We supply power strips and UPS units for equipment racks, and our installers make up cords on site to the length each rack needs.
We want a rewirable IEC 60320 C14 cable plug, sold without a cord.

1. Volume is 500,000 a year. Factory cost, assembled, should be 0.90 euro or less.
2. The mating face follows the standard. The recess is 24.25 to 24.6 mm wide, 16.3 to 16.6 high and 16 to 17 deep, with two bevelled corners. Pins are 2 x 4 mm. Line and neutral are 14 mm apart and 12 long; earth is 4 mm off their line and 15 long. Pin spacings hold within 0.1 mm.
3. It carries 10 A at 250 V AC, day and night, in dry indoor racks. Plastics around live parts are flame class V-0.
4. Surface distances are at least 2.5 mm between poles and 5 mm from live metal to the outside.
5. Outlets sit close together and racks are shallow: at most 32 mm wide, 23 high and 90 long. Only contact friction holds the plug, so at most 30 g.
6. It takes H05VV-F cord, 3 x 0.75 or 3 x 1.0 mm², 6 to 8 mm across. A 60 N pull on the cord must not reach the conductors. The cord is often bent hard where it leaves the plug.
7. The installer has cross-head screwdrivers and must see all three connections while wiring, with the wires lying where they will stay. A stray strand 8 mm long must not reach another pole.
8. It will be rewired about five times. No hidden fixing may come loose when it is opened.
9. It is pushed in and pulled out by hand. Any one pin must bear 50 N each way.
10. Our factory moulds plastics and stamps metal strip. The moulding machines cannot take metal pieces loaded into the mould. Assembly is by hand, with nobody to hold loose pieces together while the housing is closed.

## Design

**Three connections in a housing that opens flat**

The standard fixes the front of this plug. My work is behind it: three connections, a cord grip and a way to close the housing. The load cases are 50 N each way on one pin, 60 N on the cord and 10 A without a break.

The first choice is how the housing splits. A one-piece tube with an end cap has no seam at the mouth, but the connections must be wired outside it and then pushed in with their cores. The installer can't see them in place, which need 7 rules out. I split the housing along its length into a base and a cover. With the cover off, everything lies open in the base.

The size limits leave 3.35 mm for the shroud's walls above and below the recess and 3.8 at the sides. I use about 2, which gives 28.3 x 20.3 mm outside. The grip behind is 27.3 wide and 16.3 high, plus four ribs of 0.5.

Next, the terminals. One behind another, each needs 6.6 mm of plate and about 1.3 of barrier and clearance. The last screw would then stand 10.8 mm further back than it does now, and the plug would be 92 mm long. Side by side they fit the 23.3 mm wiring room, so I put line and neutral against the side walls and earth between them.

The cover screw wants the same middle. Two screws beside the live terminals would need two posts of 4.25 mm, and the grip would grow to 35.8 mm against a limit of 32. A single screw behind the terminals would stand among the cores and further from the mouth, where the seam most needs holding. So one M2 screw goes down the middle, 26.3 mm from the mouth, inside a plastic post. The earth terminal passes round the post as a ring, with its own screw 5.7 mm behind. The ring's two sides make 2 x 1.2 x 1.2 = 2.9 mm², or 3.5 A/mm² at 10 A.

**Pins that can't be moulded in**

Loaded inserts are ruled out, so the pins go into a separate carrier, a 3 mm plate that both shells trap. Each pin is pushed in from the front until its head is sunk in the plate. A terminal is then riveted on its tail and locks it from behind. Push goes through the head: its two ears have 0.5 mm of flat each on a 2 mm thickness, so 50 N gives 25 MPa. Pull goes through the terminal's front edge into the carrier's back. The earth terminal is the worst, with 1.6 mm² bearing and 31 MPa. Glass-filled PBT, with a short-term strength above 100 MPa, takes both.

The pins are brass, blanked from 2 mm strip in one stroke. Folding them from 1 mm strip would use as much brass and add bends. The narrowest part of a power pin's current path is its tail, 1.8 x 2 mm, at 2.8 A/mm².

For the connections I compare drilled brass pillars with flat plates. A pillar 6 x 6 x 8 mm weighs about 2 g against 0.7 g for a plate. Three would add some 4 g and use up the mass allowance, and they need machining that the cost won't bear. The plates come from 1.2 mm strip in a progressive die, with a drawn collar that gives M3 2.3 mm of thread, or 4.6 turns. Square washers with two edges turned down keep the strands under the screw.

The earth pin sits 4 mm higher than the others. On a root like theirs, its screw head over a 1.6 mm core would reach 6.4 mm above the seam, and the cover's ceiling is at 6.15. I make the earth root 1.6 mm deeper, which brings the head down to 4.8.

Barriers 1.3 mm thick separate the three chambers and run on to 37 mm from the mouth. A strand from a live terminal has 6.7 mm to go to the barrier's end, then must turn forward to the earth plate, more than 9 mm in all. Baffles in the cover overlap the barriers' tops, and keys on the carrier overlap their front ends.

**Holding the cord**

A clamp presses the jacket onto a ribbed saddle in the base. Shut, it leaves 5 mm; at its highest under the cover it leaves 7.35. So it dents a 6 mm cord by 1 mm and an 8 mm cord by at least 0.65. Two 2.2 mm thread-forming screws hold it in bosses of 4.8 mm. With the thickest cord the screw heads bear 11.4 mm above the floor, so 30 N a side puts about 32 MPa in the boss's root. The screw is then free over 5 mm: 30 x 5.05 N·mm on a 1.6 mm core is about 380 MPa, which calls for hardened steel.

A soft sleeve, 24.3 mm long outside the housing, spreads the bend at the exit. Its flange sits in a groove of both shells.

**Closing it with one screw**

A thread cut in the slim post would be worn by each rewiring, and it is all that holds the cover. I use a standard M2 nut, pushed into a hexagonal pocket from below. The pocket's mouth is then heat-staked into a lip 0.85 mm thick, so the nut stays when the screw is out. The post stops 0.15 mm short of the cover's boss, so the rims meet first and the screw keeps them clamped.

**Making and assembling it**

Base, cover, carrier and clamp share one resin, PBT with 30% glass, V-0. Glass-filled nylon would swell with moisture and eat into the 0.35 mm band on the recess. The shells are moulded in a straight pull with 0.5 to 1 degree of draft on the main walls and no undercuts. The carrier is pulled along the pins, so its slots are plain cores. The sleeve is TPE, moulded over a core pin. Pins and terminals are nickel plated. Screws, washers and nut are bought.

Assembly starts with the nut, staked into the upturned base. Pins go into the carrier, and terminals are riveted on. That set slides down into the base as one piece, with the earth ring over the post. Washers and terminal screws follow, then sleeve, clamp and clamp screws, and last the cover and its screw.

**Check against the brief**

1. Cost: not costed, so 0.90 euro isn't shown; material, moulding, stamping, bought parts and hand assembly must be added up before release. Flat stampings, standard fasteners and one resin for four mouldings serve it.
2. Face: the width is 24.26 to 24.4 mm and the height 16.3, which leaves 0.01 and nothing above the lower limits. Ordinary moulding spread will miss them, so the recess must be redrawn near the middle of both bands, about 24.5 wide at the seam and 16.45 high. Depth is 16.5, and the carrier's 0.1 of play makes it 16.4 to 16.6: met, with 0.4 left either way for moulding spread. A recess drawn 17.0 deep could reach 17.1 and miss the band by 0.1. Pin sizes and the 3 mm earth lead are met as drawn; spacings are to be gauged.
3. Current: 3.5 A/mm² at most; heating to be tested. V-0 resin: met.
4. Distances: about 4.5 mm from live to earth and about 5.3 to the outside, through the seam. Met as drawn while the seam is shut, with little to spare on the second; missed if a sideways pull opens the seam.
5. Size and mass: 28.3 x 20.3 x 81.1 mm and 26 g. Met.
6. Cord: the range is met, though an 8 mm cord fills the sleeve's bore and a 6 mm one lies loose in it. The 60 N grip and the bending are to be tested.
7. Wiring: met as drawn, with little to spare on the stray strand, though the screws need more than one size of driver.
8. Rewiring: the nut is captive. The clamp's threads are in plastic, and five refits are to be tested.
9. Pin loads: 31 MPa at worst in the carrier; to be tested.
10. Factory: met. No inserts are loaded, and everything but the cover screw lies in the base before the cover goes on.

Besides the recess, one weakness remains. With a single screw 26.3 mm from the mouth, a hard sideways pull on a mated plug can spring the seam open there. I keep the single screw for the narrow grip and the quick opening, but live pins lie behind that seam, so need 4 is missed when it opens. Before release the shells must also be tied together near the mouth, and the seam tested under such a pull. The shroud enters the outlet, so the tie has to fit within the 2 mm walls. It must also let the cover close over the carrier's tenon and come out of its mould. That form is still to be worked out, and the model doesn't have it.

design.py (build123d, millimetres) builds the pieces and their assembly, and ends with product, the parts list, where each made piece names the folder of its shop programs. Its other words: bodies: what moves as one, the first standing still; joins: how the copies of a body hold; order: each copy with the way it comes from, and how far; stands: false if it is held, hung or bolted down; set: formed after fitting; yearly: how many are made in a year; spec: the ratings, loads, sizes and flows of such a product; tools: tool points with their payload.

FILE: design.py
"""Rewirable IEC 60320 C14 cable plug, 10 A 250 V: two half shells trap a pin carrier and a cord sleeve."""
import math

from build123d import *


# The mouth lies at y = 0 and the seam at z = 0; sizes named _AT run back from the mouth.
DRAFT, FINE_DRAFT = 1, 0.5
PLAY = 0.1

# Mating face: IEC 60320 C14
RECESS_W, RECESS_H, RECESS_DEPTH = 24.4, 16.3, 16.5  # 24.25 wide at the foot of its draft; the carrier's play moves the depth by 0.1
RECESS_FLAT, RECESS_SIDE, RECESS_R = 15.6, 3.1, 0.3  # where the keying bevels start and end; the lower corners
PIN_T, PIN_W, PIN_PITCH, EARTH_OFFSET = 2, 4, 14, 4
POWER_L, EARTH_L = 12, 15  # the standard's lengths: earth makes first
TIP_L, TIP_W, TIP_R, TIP_BLEND, PIN_EDGE_R = 3, 2, 0.8, 6, 0.3  # the tip tapers in its width; tumbling rounds the blade's edges

# Shells
WALL = 2
SHROUD_W, SHROUD_H, SHROUD_L, SHROUD_R = 28.3, 20.3, 17.9, 2.5
GRIP_W, GRIP_H, GRIP_AT, GRIP_R = 27.3, 16.3, 19.9, 0.6
GRIP_FLAT, GRIP_SIDE = 22.2, 5.7
CORNER_AT, LENGTH, REAR_W = 49.8, 56.8, 17.2
ROOM_W, ROOM_H, ROOM_END = GRIP_W - 2 * WALL, GRIP_H - 2 * WALL, LENGTH - WALL
ROOM_CORNER_AT, ROOM_REAR_W, ROOM_BEVEL, ROOM_R = 49.1, 15, 1.3, 0.5
RIBS, RIB_AT, RIB_PITCH, RIB_L, RIB_W, RIB_H, RIB_R = 4, 35.1, 3.1, 17.2, 1.2, 0.5, 0.4
NOTCH_X, NOTCH_W, NOTCH_H, NOTCH_L = 13.1, 0.6, 0.9, 1  # in the mating face, near the middle of the wall so that both sides fill
EJECTOR_D, EJECTOR_DEPTH, EJECTOR_AT, EJECTOR_PITCH = 4, 0.1, 8.5, (17, 10)
LIP_AT, LIP_W, LIP_H = 2.2, 0.95, 1.2
SHIELD_AT, SHIELD_L, SHIELD_H = 27, 12, 2.8  # the lip is higher beside the live terminals
SCREW_AT, SINK_D, SINK_DEPTH = 26.3, 5.1, 2.1
BOSS_D, BOSS_FLOOR, POST_D, POST_BORE = 6.8, 1.1, 4.25, 2.3
NIP = 0.15  # the post is this short of the cover's boss, so that the screw clamps the rims first
NUT_AF, NUT_H, NUT_Z, NUT_BITE = 4, 1.6, -4, 0.03  # ISO 4032 M2, with its upper face at NUT_Z
NUT_BOSS_L, NUT_ROOF, FIN_T, LEAD_IN = 6.4, 1.5, 1.2, 0.25
STAKE_D, STAKE_BORE, STAKE_T = 4.9, 2.6, 0.85  # the hot punch, and the lip that it forms under the nut's bearing face of 3.1 or more
BARRIER_X, BARRIER_T, BARRIER_END = 4.1, 1.3, 37  # a free strand of 8 doesn't reach round it
BARRIER_Z, BAFFLE_T, BAFFLE_H = ROOM_H / 2 - 2 * NIP, 1, 1.5
SEAT_Z = GRIP_H / 2 - SINK_DEPTH
BOSS_Z = SEAT_Z - BOSS_FLOOR

# Pin carrier, behind its face
PLATE_T, PLATE_FLAT = 3, 18
TENON_W, TENON_T, TENON_H, TENON_LEAD = 16, 1.4, 1.2, 0.4
GUIDE_X = 10.8  # where the base's guide ribs begin
KEY_L, KEY_T, KEY_H = 2, 1, 10
GATE_Z = 2.2  # on its edge, above the base's lip
GATE_ROOM_L, GATE_ROOM_H, GATE_ROOM_DEPTH = 2, 2.4, 0.6  # in the cover's wall, for a vestige of 0.5
PLATE_END = RECESS_DEPTH + PLATE_T

# Pins, behind the carrier's face: a sunk head, a neck in the slot, and a tail with an upright tang
HEAD_L, EAR, EAR_R, NECK_L, TAIL_L, BITE = 1.6, 0.8, 0.3, 2.7, 7.5, 0.04
TANG_AT, TANG_H = 5.3, 2.1
RIVET_W, RIVET_HEAD_W, RIVET_HEAD_H = PIN_T + PLAY, 2.8, 0.4  # the tang as it is upset
EARTH_RISE = 1.6  # the earth pin's root is this much deeper, which brings its screw clear of the cover
POWER_Z, EARTH_Z = -EARTH_OFFSET / 2, EARTH_OFFSET / 2
LEDGE = PIN_W / 2 - PLAY - TANG_H  # where the terminal lies on a power pin, just below its axis

# Terminals: plates with a tapped collar, each in a chamber of its own
TERMINAL_T, TERMINAL_W, TERMINAL_R, COLLAR_H = 1.2, 6.6, 0.6, 1.1
TONGUE_W, TONGUE_L, RING_W, RING_HOLE = 4.5, 3, 6.8, 4.4  # the earth terminal goes round the post as a ring
THREAD_D, THREAD_PITCH = 3, 0.5  # M3, 4.6 turns
POWER_SCREW_AT, EARTH_SCREW_AT = 27, 32
WASHER_W, WASHER_FLAT, WASHER_T, WASHER_LIP = 6.5, 5.1, 0.6, 0.3
TERMINAL_X = ROOM_W / 2 - 2 * PLAY - TERMINAL_W / 2
POWER_PAD_Z, EARTH_PAD_Z = POWER_Z + LEDGE + TERMINAL_T, EARTH_Z - EARTH_RISE - LEDGE  # their upper faces

CLAMP_AT, CLAMP_Z, CLAMP_PITCH, CLAMP_W, CLAMP_T = 47.8, 0.2, 13, 7, 2.7
BRIDGE_L, BRIDGE_H, BRIDGE_R, BRIDGE_DRAFT, ARCH_H, TOOTH_H = 8.4, 4.5, 0.5, 10, 1.4, 0.6
CLAMP_HOLE, PILOT_D, PILOT_DEPTH, CLAMP_BOSS_D = 2.6, 1.75, 7.3, 4.8
CLAMP_ROOM_H = 0.9
SADDLE_DEPTH, SADDLE_PITCH, CORD_R = 4, 3, 5

# Cord sleeve
SLEEVE_L, SLEEVE_BORE, NECK_D, SWELL_D, SWELL_L, END_D = 24.3, 8, 9.5, 10.1, 7, 9.6
FLANGE_D, FLANGE_T, FLANGE_WALL_W = 12, 1.6, 20

# Screws: thread, length, head across, head high, point
COVER_SCREW = (2, 12, 4, 1.6, 0.25)
TERMINAL_SCREW = (THREAD_D, 5, 5.5, 2, 0.35)
CLAMP_SCREW = (2.2, 9.5, 4.2, 1.8, 0.8)

# Line, neutral and earth: where each screw stands, across, back from the mouth and above the seam
TERMINALS = [(TERMINAL_X, POWER_SCREW_AT, POWER_PAD_Z), (-TERMINAL_X, POWER_SCREW_AT, POWER_PAD_Z), (0, EARTH_SCREW_AT, EARTH_PAD_Z)]

# Sections of the shells: place, width, height, width of the flat top, height of the side below the bevel, radius of the lower edges
OUTSIDE = [
    (0, SHROUD_W, SHROUD_H, 16.2, 2.7, SHROUD_R),
    (SHROUD_L, SHROUD_W, SHROUD_H, 17.2, 5.5, SHROUD_R),
    (GRIP_AT, GRIP_W, GRIP_H, GRIP_FLAT, GRIP_SIDE, GRIP_R),
    (CORNER_AT, GRIP_W, GRIP_H, GRIP_FLAT, GRIP_SIDE, GRIP_R),
    (LENGTH, REAR_W, GRIP_H, REAR_W - GRIP_W + GRIP_FLAT, GRIP_SIDE, GRIP_R),
]
RECESS = [(at, RECESS_W, RECESS_H, RECESS_FLAT, RECESS_SIDE, RECESS_R) for at in (-1, RECESS_DEPTH)]
ROOM = [
    *[(at, ROOM_W, ROOM_H, PLATE_FLAT, RECESS_SIDE, ROOM_R) for at in (RECESS_DEPTH - 1, GRIP_AT)],
    *[(at, ROOM_W, ROOM_H, ROOM_W - 2 * ROOM_BEVEL, ROOM_H / 2 - ROOM_BEVEL, ROOM_R) for at in (GRIP_AT + WALL, ROOM_CORNER_AT)],
    (ROOM_END, ROOM_REAR_W, ROOM_H, ROOM_REAR_W - 2 * ROOM_BEVEL, ROOM_H / 2 - ROOM_BEVEL, ROOM_R),
]


def half_form(rows, side, draft=DRAFT):
    """The drafted solid through rows, above the seam (side 1, bevelled) or below it (side -1, rounded)."""
    lean = math.tan(math.radians(draft))
    with BuildPart() as form:
        for at, w, h, flat, upright, r in rows:
            edge = [(w / 2 - lean * upright, upright), (flat / 2, h / 2)] if side > 0 else [(w / 2 - lean * h / 2, -h / 2)]
            edge = [(w / 2, 0), *edge]
            with BuildSketch(Plane.XZ.offset(at)) as section:
                Polygon(*(edge + [(-x, z) for x, z in edge[::-1]])[::side], align=None)
                if side < 0:
                    fillet(section.vertices().group_by(Axis.Y)[0], r)
        loft(ruled=True)
        with BuildSketch():
            with Locations((0, -rows[0][0])):
                Rectangle(2 * SHROUD_W, rows[-1][0] - rows[0][0], align=(Align.CENTER, Align.MAX))
        extrude(amount=side * SHROUD_H, taper=draft, mode=Mode.INTERSECT)
    return form.part


def half_shell(side):
    """What base and cover share: shroud, wiring room, the carrier's groove and the sleeve's seat."""
    floor = Plane.XY.offset(side * ROOM_H / 2)
    with BuildPart() as shell:
        add(half_form(OUTSIDE, side))
        add(half_form(RECESS, side, FINE_DRAFT), mode=Mode.SUBTRACT)
        add(half_form(ROOM, side), mode=Mode.SUBTRACT)
        with BuildSketch(floor):  # groove for the carrier's tenon
            with Locations((0, TENON_T / 2 - PLATE_END)):
                Rectangle(TENON_W + 4 * PLAY, TENON_T + 2 * PLAY)
        extrude(amount=side * TENON_H, mode=Mode.SUBTRACT)
        with BuildSketch(floor):  # wall before the sleeve's flange
            with Locations((0, FLANGE_T + PLAY + FIN_T / 2 - ROOM_END)):
                Rectangle(FLANGE_WALL_W, FIN_T)
        extrude(amount=-side * ROOM_H / 2, taper=FINE_DRAFT)
        with BuildSketch(Plane.XZ.offset(LENGTH)):
            Circle(NECK_D / 2)
        extrude(amount=-WALL - FLANGE_T - 2 * FIN_T, mode=Mode.SUBTRACT)
    return shell.part


def lap():  # the strip along the inside of the rim where the base's lip laps into the cover
    rim = [(RECESS_W / 2, 0), (RECESS_W / 2, -RECESS_DEPTH), (ROOM_W / 2, -RECESS_DEPTH), (ROOM_W / 2, -ROOM_CORNER_AT), (ROOM_REAR_W / 2, -ROOM_END)]
    with BuildSketch() as strip:
        inside = Polygon(*[(-x, y) for x, y in rim], *rim[::-1], align=None)
        offset(amount=LIP_W, kind=Kind.INTERSECTION)
        add(inside, mode=Mode.SUBTRACT)
        with Locations((0, -ROOM_END)):
            Rectangle(NECK_D + WALL, 2 * WALL, mode=Mode.SUBTRACT)
        split(bisect_by=Plane.XZ.offset(LIP_AT))
    return strip.sketch


def shield():
    with BuildSketch() as strip:
        with Locations((0, -SHIELD_AT)), GridLocations(ROOM_W + LIP_W, 0, 2, 1):
            Rectangle(LIP_W, SHIELD_L)
    return strip.sketch


def base_blank():
    """As moulded, with the nut's pocket open."""
    floor = Plane.XY.offset(-ROOM_H / 2)
    with BuildPart() as base:
        add(half_shell(-1))
        extrude(lap(), LIP_H, dir=(0, 0, 1))
        extrude(shield(), SHIELD_H)
        chamfer(base.edges().group_by(Axis.Z)[-1], LEAD_IN)
        with BuildSketch(Plane.XY.offset(-RECESS_H / 2)):  # ejector marks in the shroud's floor
            with Locations((0, -EJECTOR_AT)), GridLocations(*EJECTOR_PITCH, 2, 2):
                Circle(EJECTOR_D / 2)
        extrude(amount=-EJECTOR_DEPTH, mode=Mode.SUBTRACT)
        with BuildSketch(floor):  # guide ribs before the carrier
            with Locations((GUIDE_X, -RECESS_DEPTH - PLAY)):
                Rectangle(FIN_T, FIN_T, align=(Align.MIN, Align.MAX))
            mirror(about=Plane.YZ)
        extrude(amount=ROOM_H / 2 + LIP_H, taper=FINE_DRAFT)
        with BuildSketch(floor):  # barriers between the three chambers; their ends guide the carrier from behind
            with Locations((0, -PLATE_END - PLAY)), GridLocations(2 * BARRIER_X, 0, 2, 1):
                Rectangle(BARRIER_T, BARRIER_END - PLATE_END - PLAY, align=(Align.CENTER, Align.MAX))
        extrude(amount=ROOM_H / 2 + BARRIER_Z, taper=FINE_DRAFT)
        fillet(base.edges(Select.LAST).filter_by(Axis.Y).group_by(Axis.Z)[0], ROOM_R)
        for x, at, z in TERMINALS:  # a seat under the end of each terminal, for the driver's push
            with BuildSketch(floor):
                with Locations((x, -at - TERMINAL_W / 2 + FIN_T / 4)):
                    Rectangle(TERMINAL_W + FIN_T, FIN_T)
            extrude(amount=ROOM_H / 2 + z - TERMINAL_T - PLAY, taper=FINE_DRAFT)
        with BuildSketch(floor):  # boss over the nut
            with Locations((0, -SCREW_AT)):
                Rectangle(2 * BARRIER_X, NUT_BOSS_L)
        extrude(amount=ROOM_H / 2 + NUT_Z + NUT_ROOF, taper=DRAFT)
        with BuildSketch(Plane.XY.offset(NUT_Z + NUT_ROOF)):  # post that encloses the cover screw
            with Locations((0, -SCREW_AT)):
                Circle(POST_D / 2)
        extrude(amount=BOSS_Z - NIP - NUT_Z - NUT_ROOF, taper=FINE_DRAFT)
        fillet(base.edges(Select.LAST).group_by(Axis.Z)[0], ROOM_R)
        with BuildSketch(floor):  # cord saddle: two ribs between two bosses
            with Locations((0, -CLAMP_AT)), GridLocations(0, SADDLE_PITCH, 1, 2):
                Rectangle(CLAMP_PITCH, FIN_T)
        extrude(amount=ROOM_H / 2 - SADDLE_DEPTH / 2, taper=DRAFT)
        with Locations((0, -CLAMP_AT, CORD_R - SADDLE_DEPTH)):
            Cylinder(CORD_R, CLAMP_W, rotation=(90, 0, 0), mode=Mode.SUBTRACT)
        with BuildSketch(floor):
            with Locations((0, -CLAMP_AT)), GridLocations(CLAMP_PITCH, 0, 2, 1):
                Circle(CLAMP_BOSS_D / 2)
        extrude(amount=ROOM_H / 2 + CLAMP_Z, taper=FINE_DRAFT)
        with Locations((0, -CLAMP_AT, CLAMP_Z)), GridLocations(CLAMP_PITCH, 0, 2, 1):
            Hole(PILOT_D / 2, PILOT_DEPTH)
        add(nut_pocket(), mode=Mode.SUBTRACT)
        with BuildSketch(Plane.XY.offset(NUT_Z)):
            with Locations((0, -SCREW_AT)):
                Circle(POST_BORE / 2 - PLAY / 2)
        extrude(amount=BOSS_Z - NUT_Z, taper=-FINE_DRAFT, mode=Mode.SUBTRACT)
    return base.part


def nut_pocket():  # from below; its draft leads the nut in and its flats keep it from turning
    with BuildPart() as pocket:
        with BuildSketch(Plane.XY.offset(NUT_Z)):
            with Locations((0, -SCREW_AT)):
                RegularPolygon((NUT_AF - NUT_BITE) / 2, 6, major_radius=False)
        extrude(amount=-GRIP_H / 2 - NUT_Z, taper=-DRAFT)
    return pocket.part


def make_base():  # the pocket's mouth is heat-staked into a lip that shuts the nut in
    under_nut = Plane((0, -SCREW_AT, NUT_Z - NUT_H))
    with BuildPart() as base:
        add(base_blank())
        with BuildSketch(under_nut):
            Circle(STAKE_D / 2)
        extrude(amount=-GRIP_H / 2, mode=Mode.SUBTRACT)
        with BuildSketch(under_nut):
            Circle(STAKE_D / 2)
            Circle(STAKE_BORE / 2, mode=Mode.SUBTRACT)
        extrude(amount=-STAKE_T)
    return base.part


def make_cover():
    ceiling = Plane.XY.offset(ROOM_H / 2)
    with BuildPart() as cover:
        add(half_shell(1))
        level = cover.edges().filter_by(Axis.X).filter_by_position(Axis.Z, ROOM_H / 2 - PLAY, ROOM_H / 2 + PLAY)
        chamfer(level.filter_by_position(Axis.Y, -GRIP_AT, -SHROUD_L), LEAD_IN)  # lead-in of the carrier's groove
        for strip, height in ((lap(), LIP_H), (shield(), SHIELD_H)):  # rebate for the lip
            with BuildSketch(Plane.XY.offset(height + 2 * PLAY)):
                add(strip)
                offset(amount=PLAY, kind=Kind.INTERSECTION)
            extrude(amount=-height - 2 * PLAY, mode=Mode.SUBTRACT)
        with BuildSketch():  # pocket for the vestige of the carrier's gate, open toward the seam
            with Locations((ROOM_W / 2, GATE_ROOM_L / 2 - PLATE_END)):
                Rectangle(2 * GATE_ROOM_DEPTH, GATE_ROOM_L)
        extrude(amount=GATE_Z + GATE_ROOM_H / 2, taper=DRAFT, mode=Mode.SUBTRACT)
        with BuildSketch():  # two notches in the mating face
            with GridLocations(2 * NOTCH_X, 0, 2, 1):
                Rectangle(NOTCH_W, 2 * NOTCH_L)
        extrude(amount=NOTCH_H, taper=DRAFT, mode=Mode.SUBTRACT)
        with BuildSketch(Plane.XY.offset(GRIP_H / 2)):  # grip ribs
            with Locations(*[(0, -RIB_AT - k * RIB_PITCH) for k in range(RIBS)]):
                SlotOverall(RIB_L, RIB_W)
        extrude(amount=RIB_H)
        fillet(cover.edges(Select.LAST).group_by(Axis.Z)[-1], RIB_R)
        with BuildSketch(ceiling):  # boss over the post
            with Locations((0, -SCREW_AT)):
                Circle(BOSS_D / 2)
        extrude(amount=BOSS_Z - ROOM_H / 2, taper=DRAFT)
        with BuildSketch(ceiling):  # baffles that lap the barriers' tops
            with Locations((BARRIER_X + BARRIER_T / 2 + PLAY, -BARRIER_END)):
                Rectangle(BAFFLE_T, BARRIER_END - PLATE_END - FIN_T / 2, align=(Align.MIN, Align.MIN))
            mirror(about=Plane.YZ)
        extrude(amount=-BAFFLE_H, taper=2 * DRAFT)
        with BuildSketch(ceiling):  # room for the clamp over a thick cord
            with Locations((0, -CLAMP_AT)):
                SlotCenterToCenter(CLAMP_PITCH - 2 * PLAY, CLAMP_W + 4 * PLAY)
        extrude(amount=CLAMP_ROOM_H, taper=DRAFT, mode=Mode.SUBTRACT)
        with Locations((0, -SCREW_AT, GRIP_H / 2)):
            CounterBoreHole(POST_BORE / 2, SINK_D / 2, SINK_DEPTH)
    return cover.part


def make_carrier():
    """Its face, the floor of the recess, lies at y = 0."""
    x, z = ROOM_W / 2 - 2 * PLAY, ROOM_H / 2 - PLAY
    edge = [(x - ROOM_R, -z), (x, ROOM_R - z), (x, RECESS_SIDE), (PLATE_FLAT / 2 - PLAY, z)]
    back = Plane.XZ.offset(PLATE_T)
    with BuildPart() as carrier:
        with BuildSketch(Plane.XZ):
            Polygon(*edge, *[(-u, v) for u, v in edge[::-1]], align=None)
        extrude(amount=PLATE_T)
        with BuildSketch(back):  # tenons above and below, with a lead-in
            Rectangle(TENON_W, 2 * (z + TENON_H))
        extrude(amount=-TENON_T)
        ends = carrier.edges().filter_by(Axis.X).group_by(Axis.Z)
        chamfer(ends[0] + ends[-1], TENON_LEAD)
        with BuildSketch(Plane.XZ):  # rebates for the base's guide ribs
            with Locations((GUIDE_X - PLAY, LIP_H + 2 * PLAY)):
                Rectangle(FIN_T, ROOM_H, align=(Align.MIN, Align.MAX))
            mirror(about=Plane.YZ)
        extrude(amount=FIN_T + 2 * PLAY, mode=Mode.SUBTRACT)
        with BuildSketch(back):  # keys that lap the barriers' ends
            with GridLocations(2 * BARRIER_X - BARRIER_T - 2 * PLAY - KEY_T, 0, 2, 1):
                Rectangle(KEY_T, KEY_H)
        extrude(amount=KEY_L, taper=DRAFT)
        for depth, across, along in ((PLATE_T, -BITE, -BITE), (HEAD_L, -BITE, 2 * EAR + PLAY)):  # the pins' slots, and the pockets for their heads
            with BuildSketch(Plane.XZ):
                with Locations((0, POWER_Z)), GridLocations(PIN_PITCH, 0, 2, 1):
                    Rectangle(PIN_T + across, PIN_W + along)
                with Locations((0, EARTH_Z - EARTH_RISE / 2)):
                    Rectangle(PIN_T + across, PIN_W + EARTH_RISE + along)
            extrude(amount=depth, mode=Mode.SUBTRACT)
    return carrier.part


def rounded(outline):
    """The face within corners (u, v, radius)."""
    with BuildSketch() as face:
        Polygon(*[(u, v) for u, v, _ in outline], align=None)
        for u, v, r in outline:
            if r:
                fillet(face.vertices().sort_by_distance((u, v))[0], r)
    return face.sketch


def pin_outline(length, rise):
    """The blank, as (y, z, corner radius), from the tip along the tang's side and back."""
    w, top, ledge = PIN_W / 2, PIN_W / 2 + rise, LEDGE + rise
    near, far = -TANG_AT + PIN_T / 2, -TANG_AT - PIN_T / 2
    blade = [(length, TIP_W / 2, TIP_R), (length - TIP_L, w, TIP_BLEND), (0, w, 0)]
    head = [(0, top + EAR, EAR_R), (-HEAD_L, top + EAR, EAR_R), (-HEAD_L, top, 0), (-NECK_L, top, EAR_R), (-NECK_L, ledge, EAR_R)]
    tang = [(near, ledge, 0), (near, ledge + TANG_H, 0), (far, ledge + TANG_H, 0), (far, ledge, 0), (-TAIL_L, ledge, EAR_R)]
    under = [(-TAIL_L, -w, TIP_R), (-HEAD_L, -w, 0), (-HEAD_L, -w - EAR, EAR_R), (0, -w - EAR, EAR_R)]
    return blade + head + tang + under + [(y, -z, r) for y, z, r in blade[::-1]]


def pin_blank(length, rise):
    """Its origin is where its axis meets the carrier's face."""
    with BuildPart() as pin:
        with BuildSketch(Plane.YZ):
            add(rounded(pin_outline(length, rise)))
        extrude(amount=PIN_T / 2, both=True)
        fillet(pin.edges().filter_by(Plane.YZ).filter_by_position(Axis.Y, 0, length, inclusive=(False, True)), PIN_EDGE_R)
    return pin.part


def riveted_pin(length, rise):
    """The tang is upset in its terminal, which locks the pin in the carrier."""
    ledge = Plane((0, -TANG_AT, LEDGE + rise))
    with BuildPart() as pin:
        add(pin_blank(length, rise))
        with BuildSketch(ledge) as shank:
            Rectangle(RIVET_W, RIVET_W)
        extrude(shank.sketch, TANG_H, mode=Mode.SUBTRACT)
        extrude(shank.sketch, TERMINAL_T)
        with BuildSketch(ledge.offset(TERMINAL_T)):
            RectangleRounded(RIVET_HEAD_W, RIVET_HEAD_W, EAR_R)
        extrude(amount=RIVET_HEAD_H)
    return pin.part


def make_power_pin():
    return riveted_pin(POWER_L, 0)


def make_earth_pin():
    return riveted_pin(EARTH_L, EARTH_RISE)


def terminal_flat(side):
    """Outline, rivet hole and screw of line (side 1), neutral (-1) or earth (0). The front edge, y = 0, bears on the carrier's back."""
    screw = PLATE_END - (POWER_SCREW_AT if side else EARTH_SCREW_AT)
    front = [(TERMINAL_W / 2, 0)] if side else [(TONGUE_W / 2, 0), (TONGUE_W / 2, -TONGUE_L), (RING_W / 2, -TONGUE_L - TERMINAL_T)]
    edge = [*front, (front[-1][0], screw - TERMINAL_W / 2)]
    outline = [(x, y, TERMINAL_R) for x, y in [(-x, y) for x, y in edge] + edge[::-1]]
    return outline, (side * (PIN_PITCH / 2 - TERMINAL_X), PLATE_T - TANG_AT), (0, screw)

def make_terminal(side):
    """Its upper face lies at z = 0."""
    outline, rivet, screw = terminal_flat(side)
    with BuildPart() as terminal:
        with BuildSketch():
            add(rounded(outline))
            with Locations(rivet):
                Rectangle(RIVET_W, RIVET_W, mode=Mode.SUBTRACT)
            if not side:
                with Locations((0, PLATE_END - SCREW_AT)):
                    Circle(RING_HOLE / 2, mode=Mode.SUBTRACT)
        extrude(amount=-TERMINAL_T)
        with Locations(screw):
            Cylinder((THREAD_D + TERMINAL_T) / 2, TERMINAL_T + COLLAR_H, align=(Align.CENTER, Align.CENTER, Align.MAX))
            Hole(THREAD_D / 2)
    return terminal.part


def make_clamp():  # a bridge with a tooth across its arch; 5 over the saddle when shut and 7.35 at most under the cover, it dents cords of 6 to 8
    with BuildPart() as clamp:
        with BuildSketch():
            SlotCenterToCenter(CLAMP_PITCH, CLAMP_W)
        extrude(amount=CLAMP_T, taper=DRAFT)
        with BuildSketch(Plane.XY.offset(CLAMP_T)):
            RectangleRounded(BRIDGE_L, CLAMP_W - 2 * PLAY, BRIDGE_R)
        extrude(amount=BRIDGE_H - CLAMP_T, taper=BRIDGE_DRAFT)
        with Locations((0, 0, ARCH_H - TOOTH_H - CORD_R)):
            Cylinder(CORD_R, CLAMP_W, rotation=(90, 0, 0), mode=Mode.SUBTRACT)
        with Locations((0, 0, ARCH_H - CORD_R)), GridLocations(0, CLAMP_W + FIN_T, 1, 2):
            Cylinder(CORD_R, CLAMP_W, rotation=(90, 0, 0), mode=Mode.SUBTRACT)
        with GridLocations(CLAMP_PITCH, 0, 2, 1):
            Hole(CLAMP_HOLE / 2)
    return clamp.part


def make_sleeve():
    """Along y, with the shells' rear face at y = 0."""
    bore, neck, flange = SLEEVE_BORE / 2, NECK_D / 2, FLANGE_D / 2
    with BuildPart() as sleeve:
        with BuildSketch():
            with BuildLine():
                Polyline((END_D / 2, -SLEEVE_L), (bore, -SLEEVE_L), (bore, WALL + FLANGE_T), (flange, WALL + FLANGE_T), (flange, WALL), (neck, WALL), (neck, 0))
                TangentArc((SWELL_D / 2, -SWELL_L), (neck, 0), tangent=(0, 1))
                TangentArc((SWELL_D / 2, -SWELL_L), (END_D / 2, -SLEEVE_L), tangent=(0, -1))
            make_face()
        revolve(axis=Axis.Y)
    return sleeve.part


def make_screw(d, length, head_d, head_h, point):
    """Pan head with a cross recess."""
    with BuildPart() as screw:
        Cylinder(head_d / 2, head_h, align=(Align.CENTER, Align.CENTER, Align.MIN))
        fillet(screw.edges().sort_by(Axis.Z)[-1], 0.55 * head_h)
        Cylinder(d / 2, length, align=(Align.CENTER, Align.CENTER, Align.MAX))
        chamfer(screw.edges().sort_by(Axis.Z)[0], point)
        for plane in (Plane.XZ, Plane.YZ):
            with BuildSketch(plane):
                Polygon((-0.28 * head_d, head_h), (-0.08 * head_d, 0.3 * head_h), (0.08 * head_d, 0.3 * head_h), (0.28 * head_d, head_h), align=None)
            extrude(amount=0.06 * head_d, both=True, mode=Mode.SUBTRACT)
    return screw.part


def make_washer():
    """Square, so that its chamber keeps it from turning; its turned-down edges keep the strands under it."""
    under = [(WASHER_W / 2, 0), (WASHER_FLAT / 2, WASHER_LIP), (-WASHER_FLAT / 2, WASHER_LIP), (-WASHER_W / 2, 0)]
    with BuildPart() as washer:
        with BuildSketch(Plane.XZ):
            Polygon(*[(x, z + WASHER_T) for x, z in under], *under[::-1], align=None)
        extrude(amount=WASHER_W / 2, both=True)
        Hole(THREAD_D / 2 + PLAY / 2)
    return washer.part


def make_nut():
    with BuildPart() as nut:
        with BuildSketch():
            RegularPolygon(NUT_AF / 2, 6, major_radius=False)
            Circle(COVER_SCREW[0] / 2, mode=Mode.SUBTRACT)
        extrude(amount=NUT_H)
    return nut.part


SEAM_Z = SHROUD_H / 2
SEAM = Pos(0, 0, SEAM_Z)
FACE = SEAM * Pos(0, -RECESS_DEPTH)
PADS = [SEAM * Pos(x, -at, z) for x, at, z in TERMINALS]

if __name__ == "__main__":
    power_pin, washer = make_power_pin(), make_washer()
    terminal_screw, clamp_screw = make_screw(*TERMINAL_SCREW), make_screw(*CLAMP_SCREW)
    assembly = Compound(children=[
        SEAM * make_base(),  # Base-1
        SEAM * make_cover(),  # Cover-1
        FACE * make_carrier(),  # Pin carrier-1
        *[FACE * Pos(side * PIN_PITCH / 2, 0, POWER_Z) * power_pin for side in (1, -1)],  # Power pin
        FACE * Pos(0, 0, EARTH_Z) * Rot(0, 180, 0) * make_earth_pin(),  # Earth pin-1
        SEAM * Pos(TERMINAL_X, -PLATE_END, POWER_PAD_Z) * make_terminal(1),  # Line terminal-1
        SEAM * Pos(-TERMINAL_X, -PLATE_END, POWER_PAD_Z) * make_terminal(-1),  # Neutral terminal-1
        SEAM * Pos(0, -PLATE_END, EARTH_PAD_Z) * make_terminal(0),  # Earth terminal-1
        *[pad * washer for pad in PADS],  # Terminal washer
        *[pad * Pos(0, 0, WASHER_LIP + WASHER_T) * terminal_screw for pad in PADS],  # Terminal screw
        SEAM * Pos(0, -CLAMP_AT, CLAMP_Z) * make_clamp(),  # Cord clamp-1
        *[SEAM * Pos(side * CLAMP_PITCH / 2, -CLAMP_AT, CLAMP_Z + CLAMP_T) * clamp_screw for side in (1, -1)],  # Clamp screw
        SEAM * Pos(0, -LENGTH) * make_sleeve(),  # Cord sleeve-1
        SEAM * Pos(0, -SCREW_AT, SEAT_Z) * make_screw(*COVER_SCREW),  # Cover screw-1
        SEAM * Pos(0, -SCREW_AT, NUT_Z - NUT_H) * make_nut(),  # Cover nut-1
    ])

RESIN = {"material": "PBT-GF30 V0", "finish": "#38383a plastic"}
BRASS = {"material": "brass C260", "finish": "nickel"}


def tapped(at):
    return [{"male": False, "d": THREAD_D, "pitch": THREAD_PITCH, "from": [0, PLATE_END - at, 0], "to": [0, PLATE_END - at, -TERMINAL_T - COLLAR_H]}]


product = {
    "name": "Rewirable IEC C14 cable plug",
    "yearly": 500000,
    "pieces": {
        "Base": {"folder": "base", **RESIN, "set": True},
        "Cover": {"folder": "cover", **RESIN},
        "Pin carrier": {"folder": "pin_carrier", **RESIN},
        "Cord clamp": {"folder": "cord_clamp", **RESIN},
        "Power pin": {"folder": "power_pin", **BRASS, "set": True},
        "Earth pin": {"folder": "earth_pin", **BRASS, "set": True},
        "Line terminal": {"folder": "line_terminal", **BRASS, "threads": tapped(POWER_SCREW_AT)},
        "Neutral terminal": {"folder": "neutral_terminal", **BRASS, "threads": tapped(POWER_SCREW_AT)},
        "Earth terminal": {"folder": "earth_terminal", **BRASS, "threads": tapped(EARTH_SCREW_AT)},
        "Cord sleeve": {"folder": "cord_sleeve", "material": "TPE", "finish": "#333335 plastic"},
        "Terminal screw": {"bought": "JIS B1111 pan head screw M3x5", "material": "steel", "finish": "nickel",
                           "threads": [{"male": True, "d": THREAD_D, "pitch": THREAD_PITCH, "from": [0, 0, 0], "to": [0, 0, -TERMINAL_SCREW[1]]}]},
        "Terminal washer": {"bought": "square wire clamp washer M3, 6.5 x 6.5 x 0.6", "material": "steel", "finish": "nickel"},
        "Clamp screw": {"bought": "TAPPING 2.2x9.5", "finish": "zinc steel"},
        "Cover screw": {"bought": "ISO7045 M2x12", "finish": "nickel"},
        "Cover nut": {"bought": "ISO4032 M2", "finish": "nickel"},
    },
    "bodies": {"plug": ["Base-1"]},
    "joins": [
        ["Power pin-1", "Pin carrier-1", "press"],  # the slot only steadies a pin: its head takes the push, its terminal the pull
        ["Power pin-2", "Pin carrier-1", "press"],
        ["Earth pin-1", "Pin carrier-1", "press"],
        ["Power pin-1", "Line terminal-1", "stake"],
        ["Power pin-2", "Neutral terminal-1", "stake"],
        ["Earth pin-1", "Earth terminal-1", "stake"],
        ["Cover nut-1", "Base-1", "press"],  # the pocket only steadies the nut: its roof takes the screw's pull, the staked lip its push
        ["Base-1", "Cover nut-1", "stake"],
    ],
    "order": [
        {"put": ["Base-1"]},
        {"put": ["Cover nut-1"], "from": [0, 0, -1], "travel": 8},
        {"group": "contacts", "steps": [
            {"put": ["Pin carrier-1"]},
            {"put": ["Power pin-1", "Power pin-2", "Earth pin-1"], "from": [0, 1, 0], "travel": 12},
            {"put": ["Line terminal-1", "Neutral terminal-1"], "from": [0, 0, 1], "travel": 14},
            {"put": ["Earth terminal-1"], "from": [0, 0, -1], "travel": 12},
        ]},
        {"put": ["@contacts"], "from": [0, 0, 1], "travel": 20},
        {"put": ["Terminal washer-1", "Terminal washer-2", "Terminal washer-3"], "from": [0, 0, 1], "travel": 12},
        {"put": ["Terminal screw-1", "Terminal screw-2", "Terminal screw-3"], "from": [0, 0, 1], "travel": 16},
        {"put": ["Cord sleeve-1", "Cord clamp-1"], "from": [0, 0, 1], "travel": 16},
        {"put": ["Clamp screw-1", "Clamp screw-2"], "from": [0, 0, 1], "travel": 16},
        {"put": ["Cover-1"], "from": [0, 0, 1], "travel": 16},
        {"put": ["Cover screw-1"], "from": [0, 0, 1], "travel": 22},
    ],
    "stands": False,
    "spec": {
        "size": [LENGTH + SLEEVE_L, SHROUD_W, SHROUD_H],
        "mates": [["Base-1", "C14"]],
        "swap": {"pull": [0, -1, 0], "grip": "Base-1", "tools": False},  # held by the friction of the contacts: a C14 has no latch
        "grams": 26,
        "volts": 250,  # the pins are on the load side, and dead once the plug is pulled
        "ip": 20,
        "loads": [
            {"on": "Cord clamp-1", "newtons": 60, "way": [0, -1, 0]},  # a pull on the cord
            {"on": "Earth pin-1", "newtons": 50, "way": [0, -1, 0]},  # plugging in
            {"on": "Power pin-1", "newtons": 50, "way": [0, 1, 0]},  # pulling out
        ],
        "amps": {"Power pin-1": 10, "Power pin-2": 10, "Earth pin-1": 10, "Line terminal-1": 10, "Neutral terminal-1": 10, "Earth terminal-1": 10},
    },
}
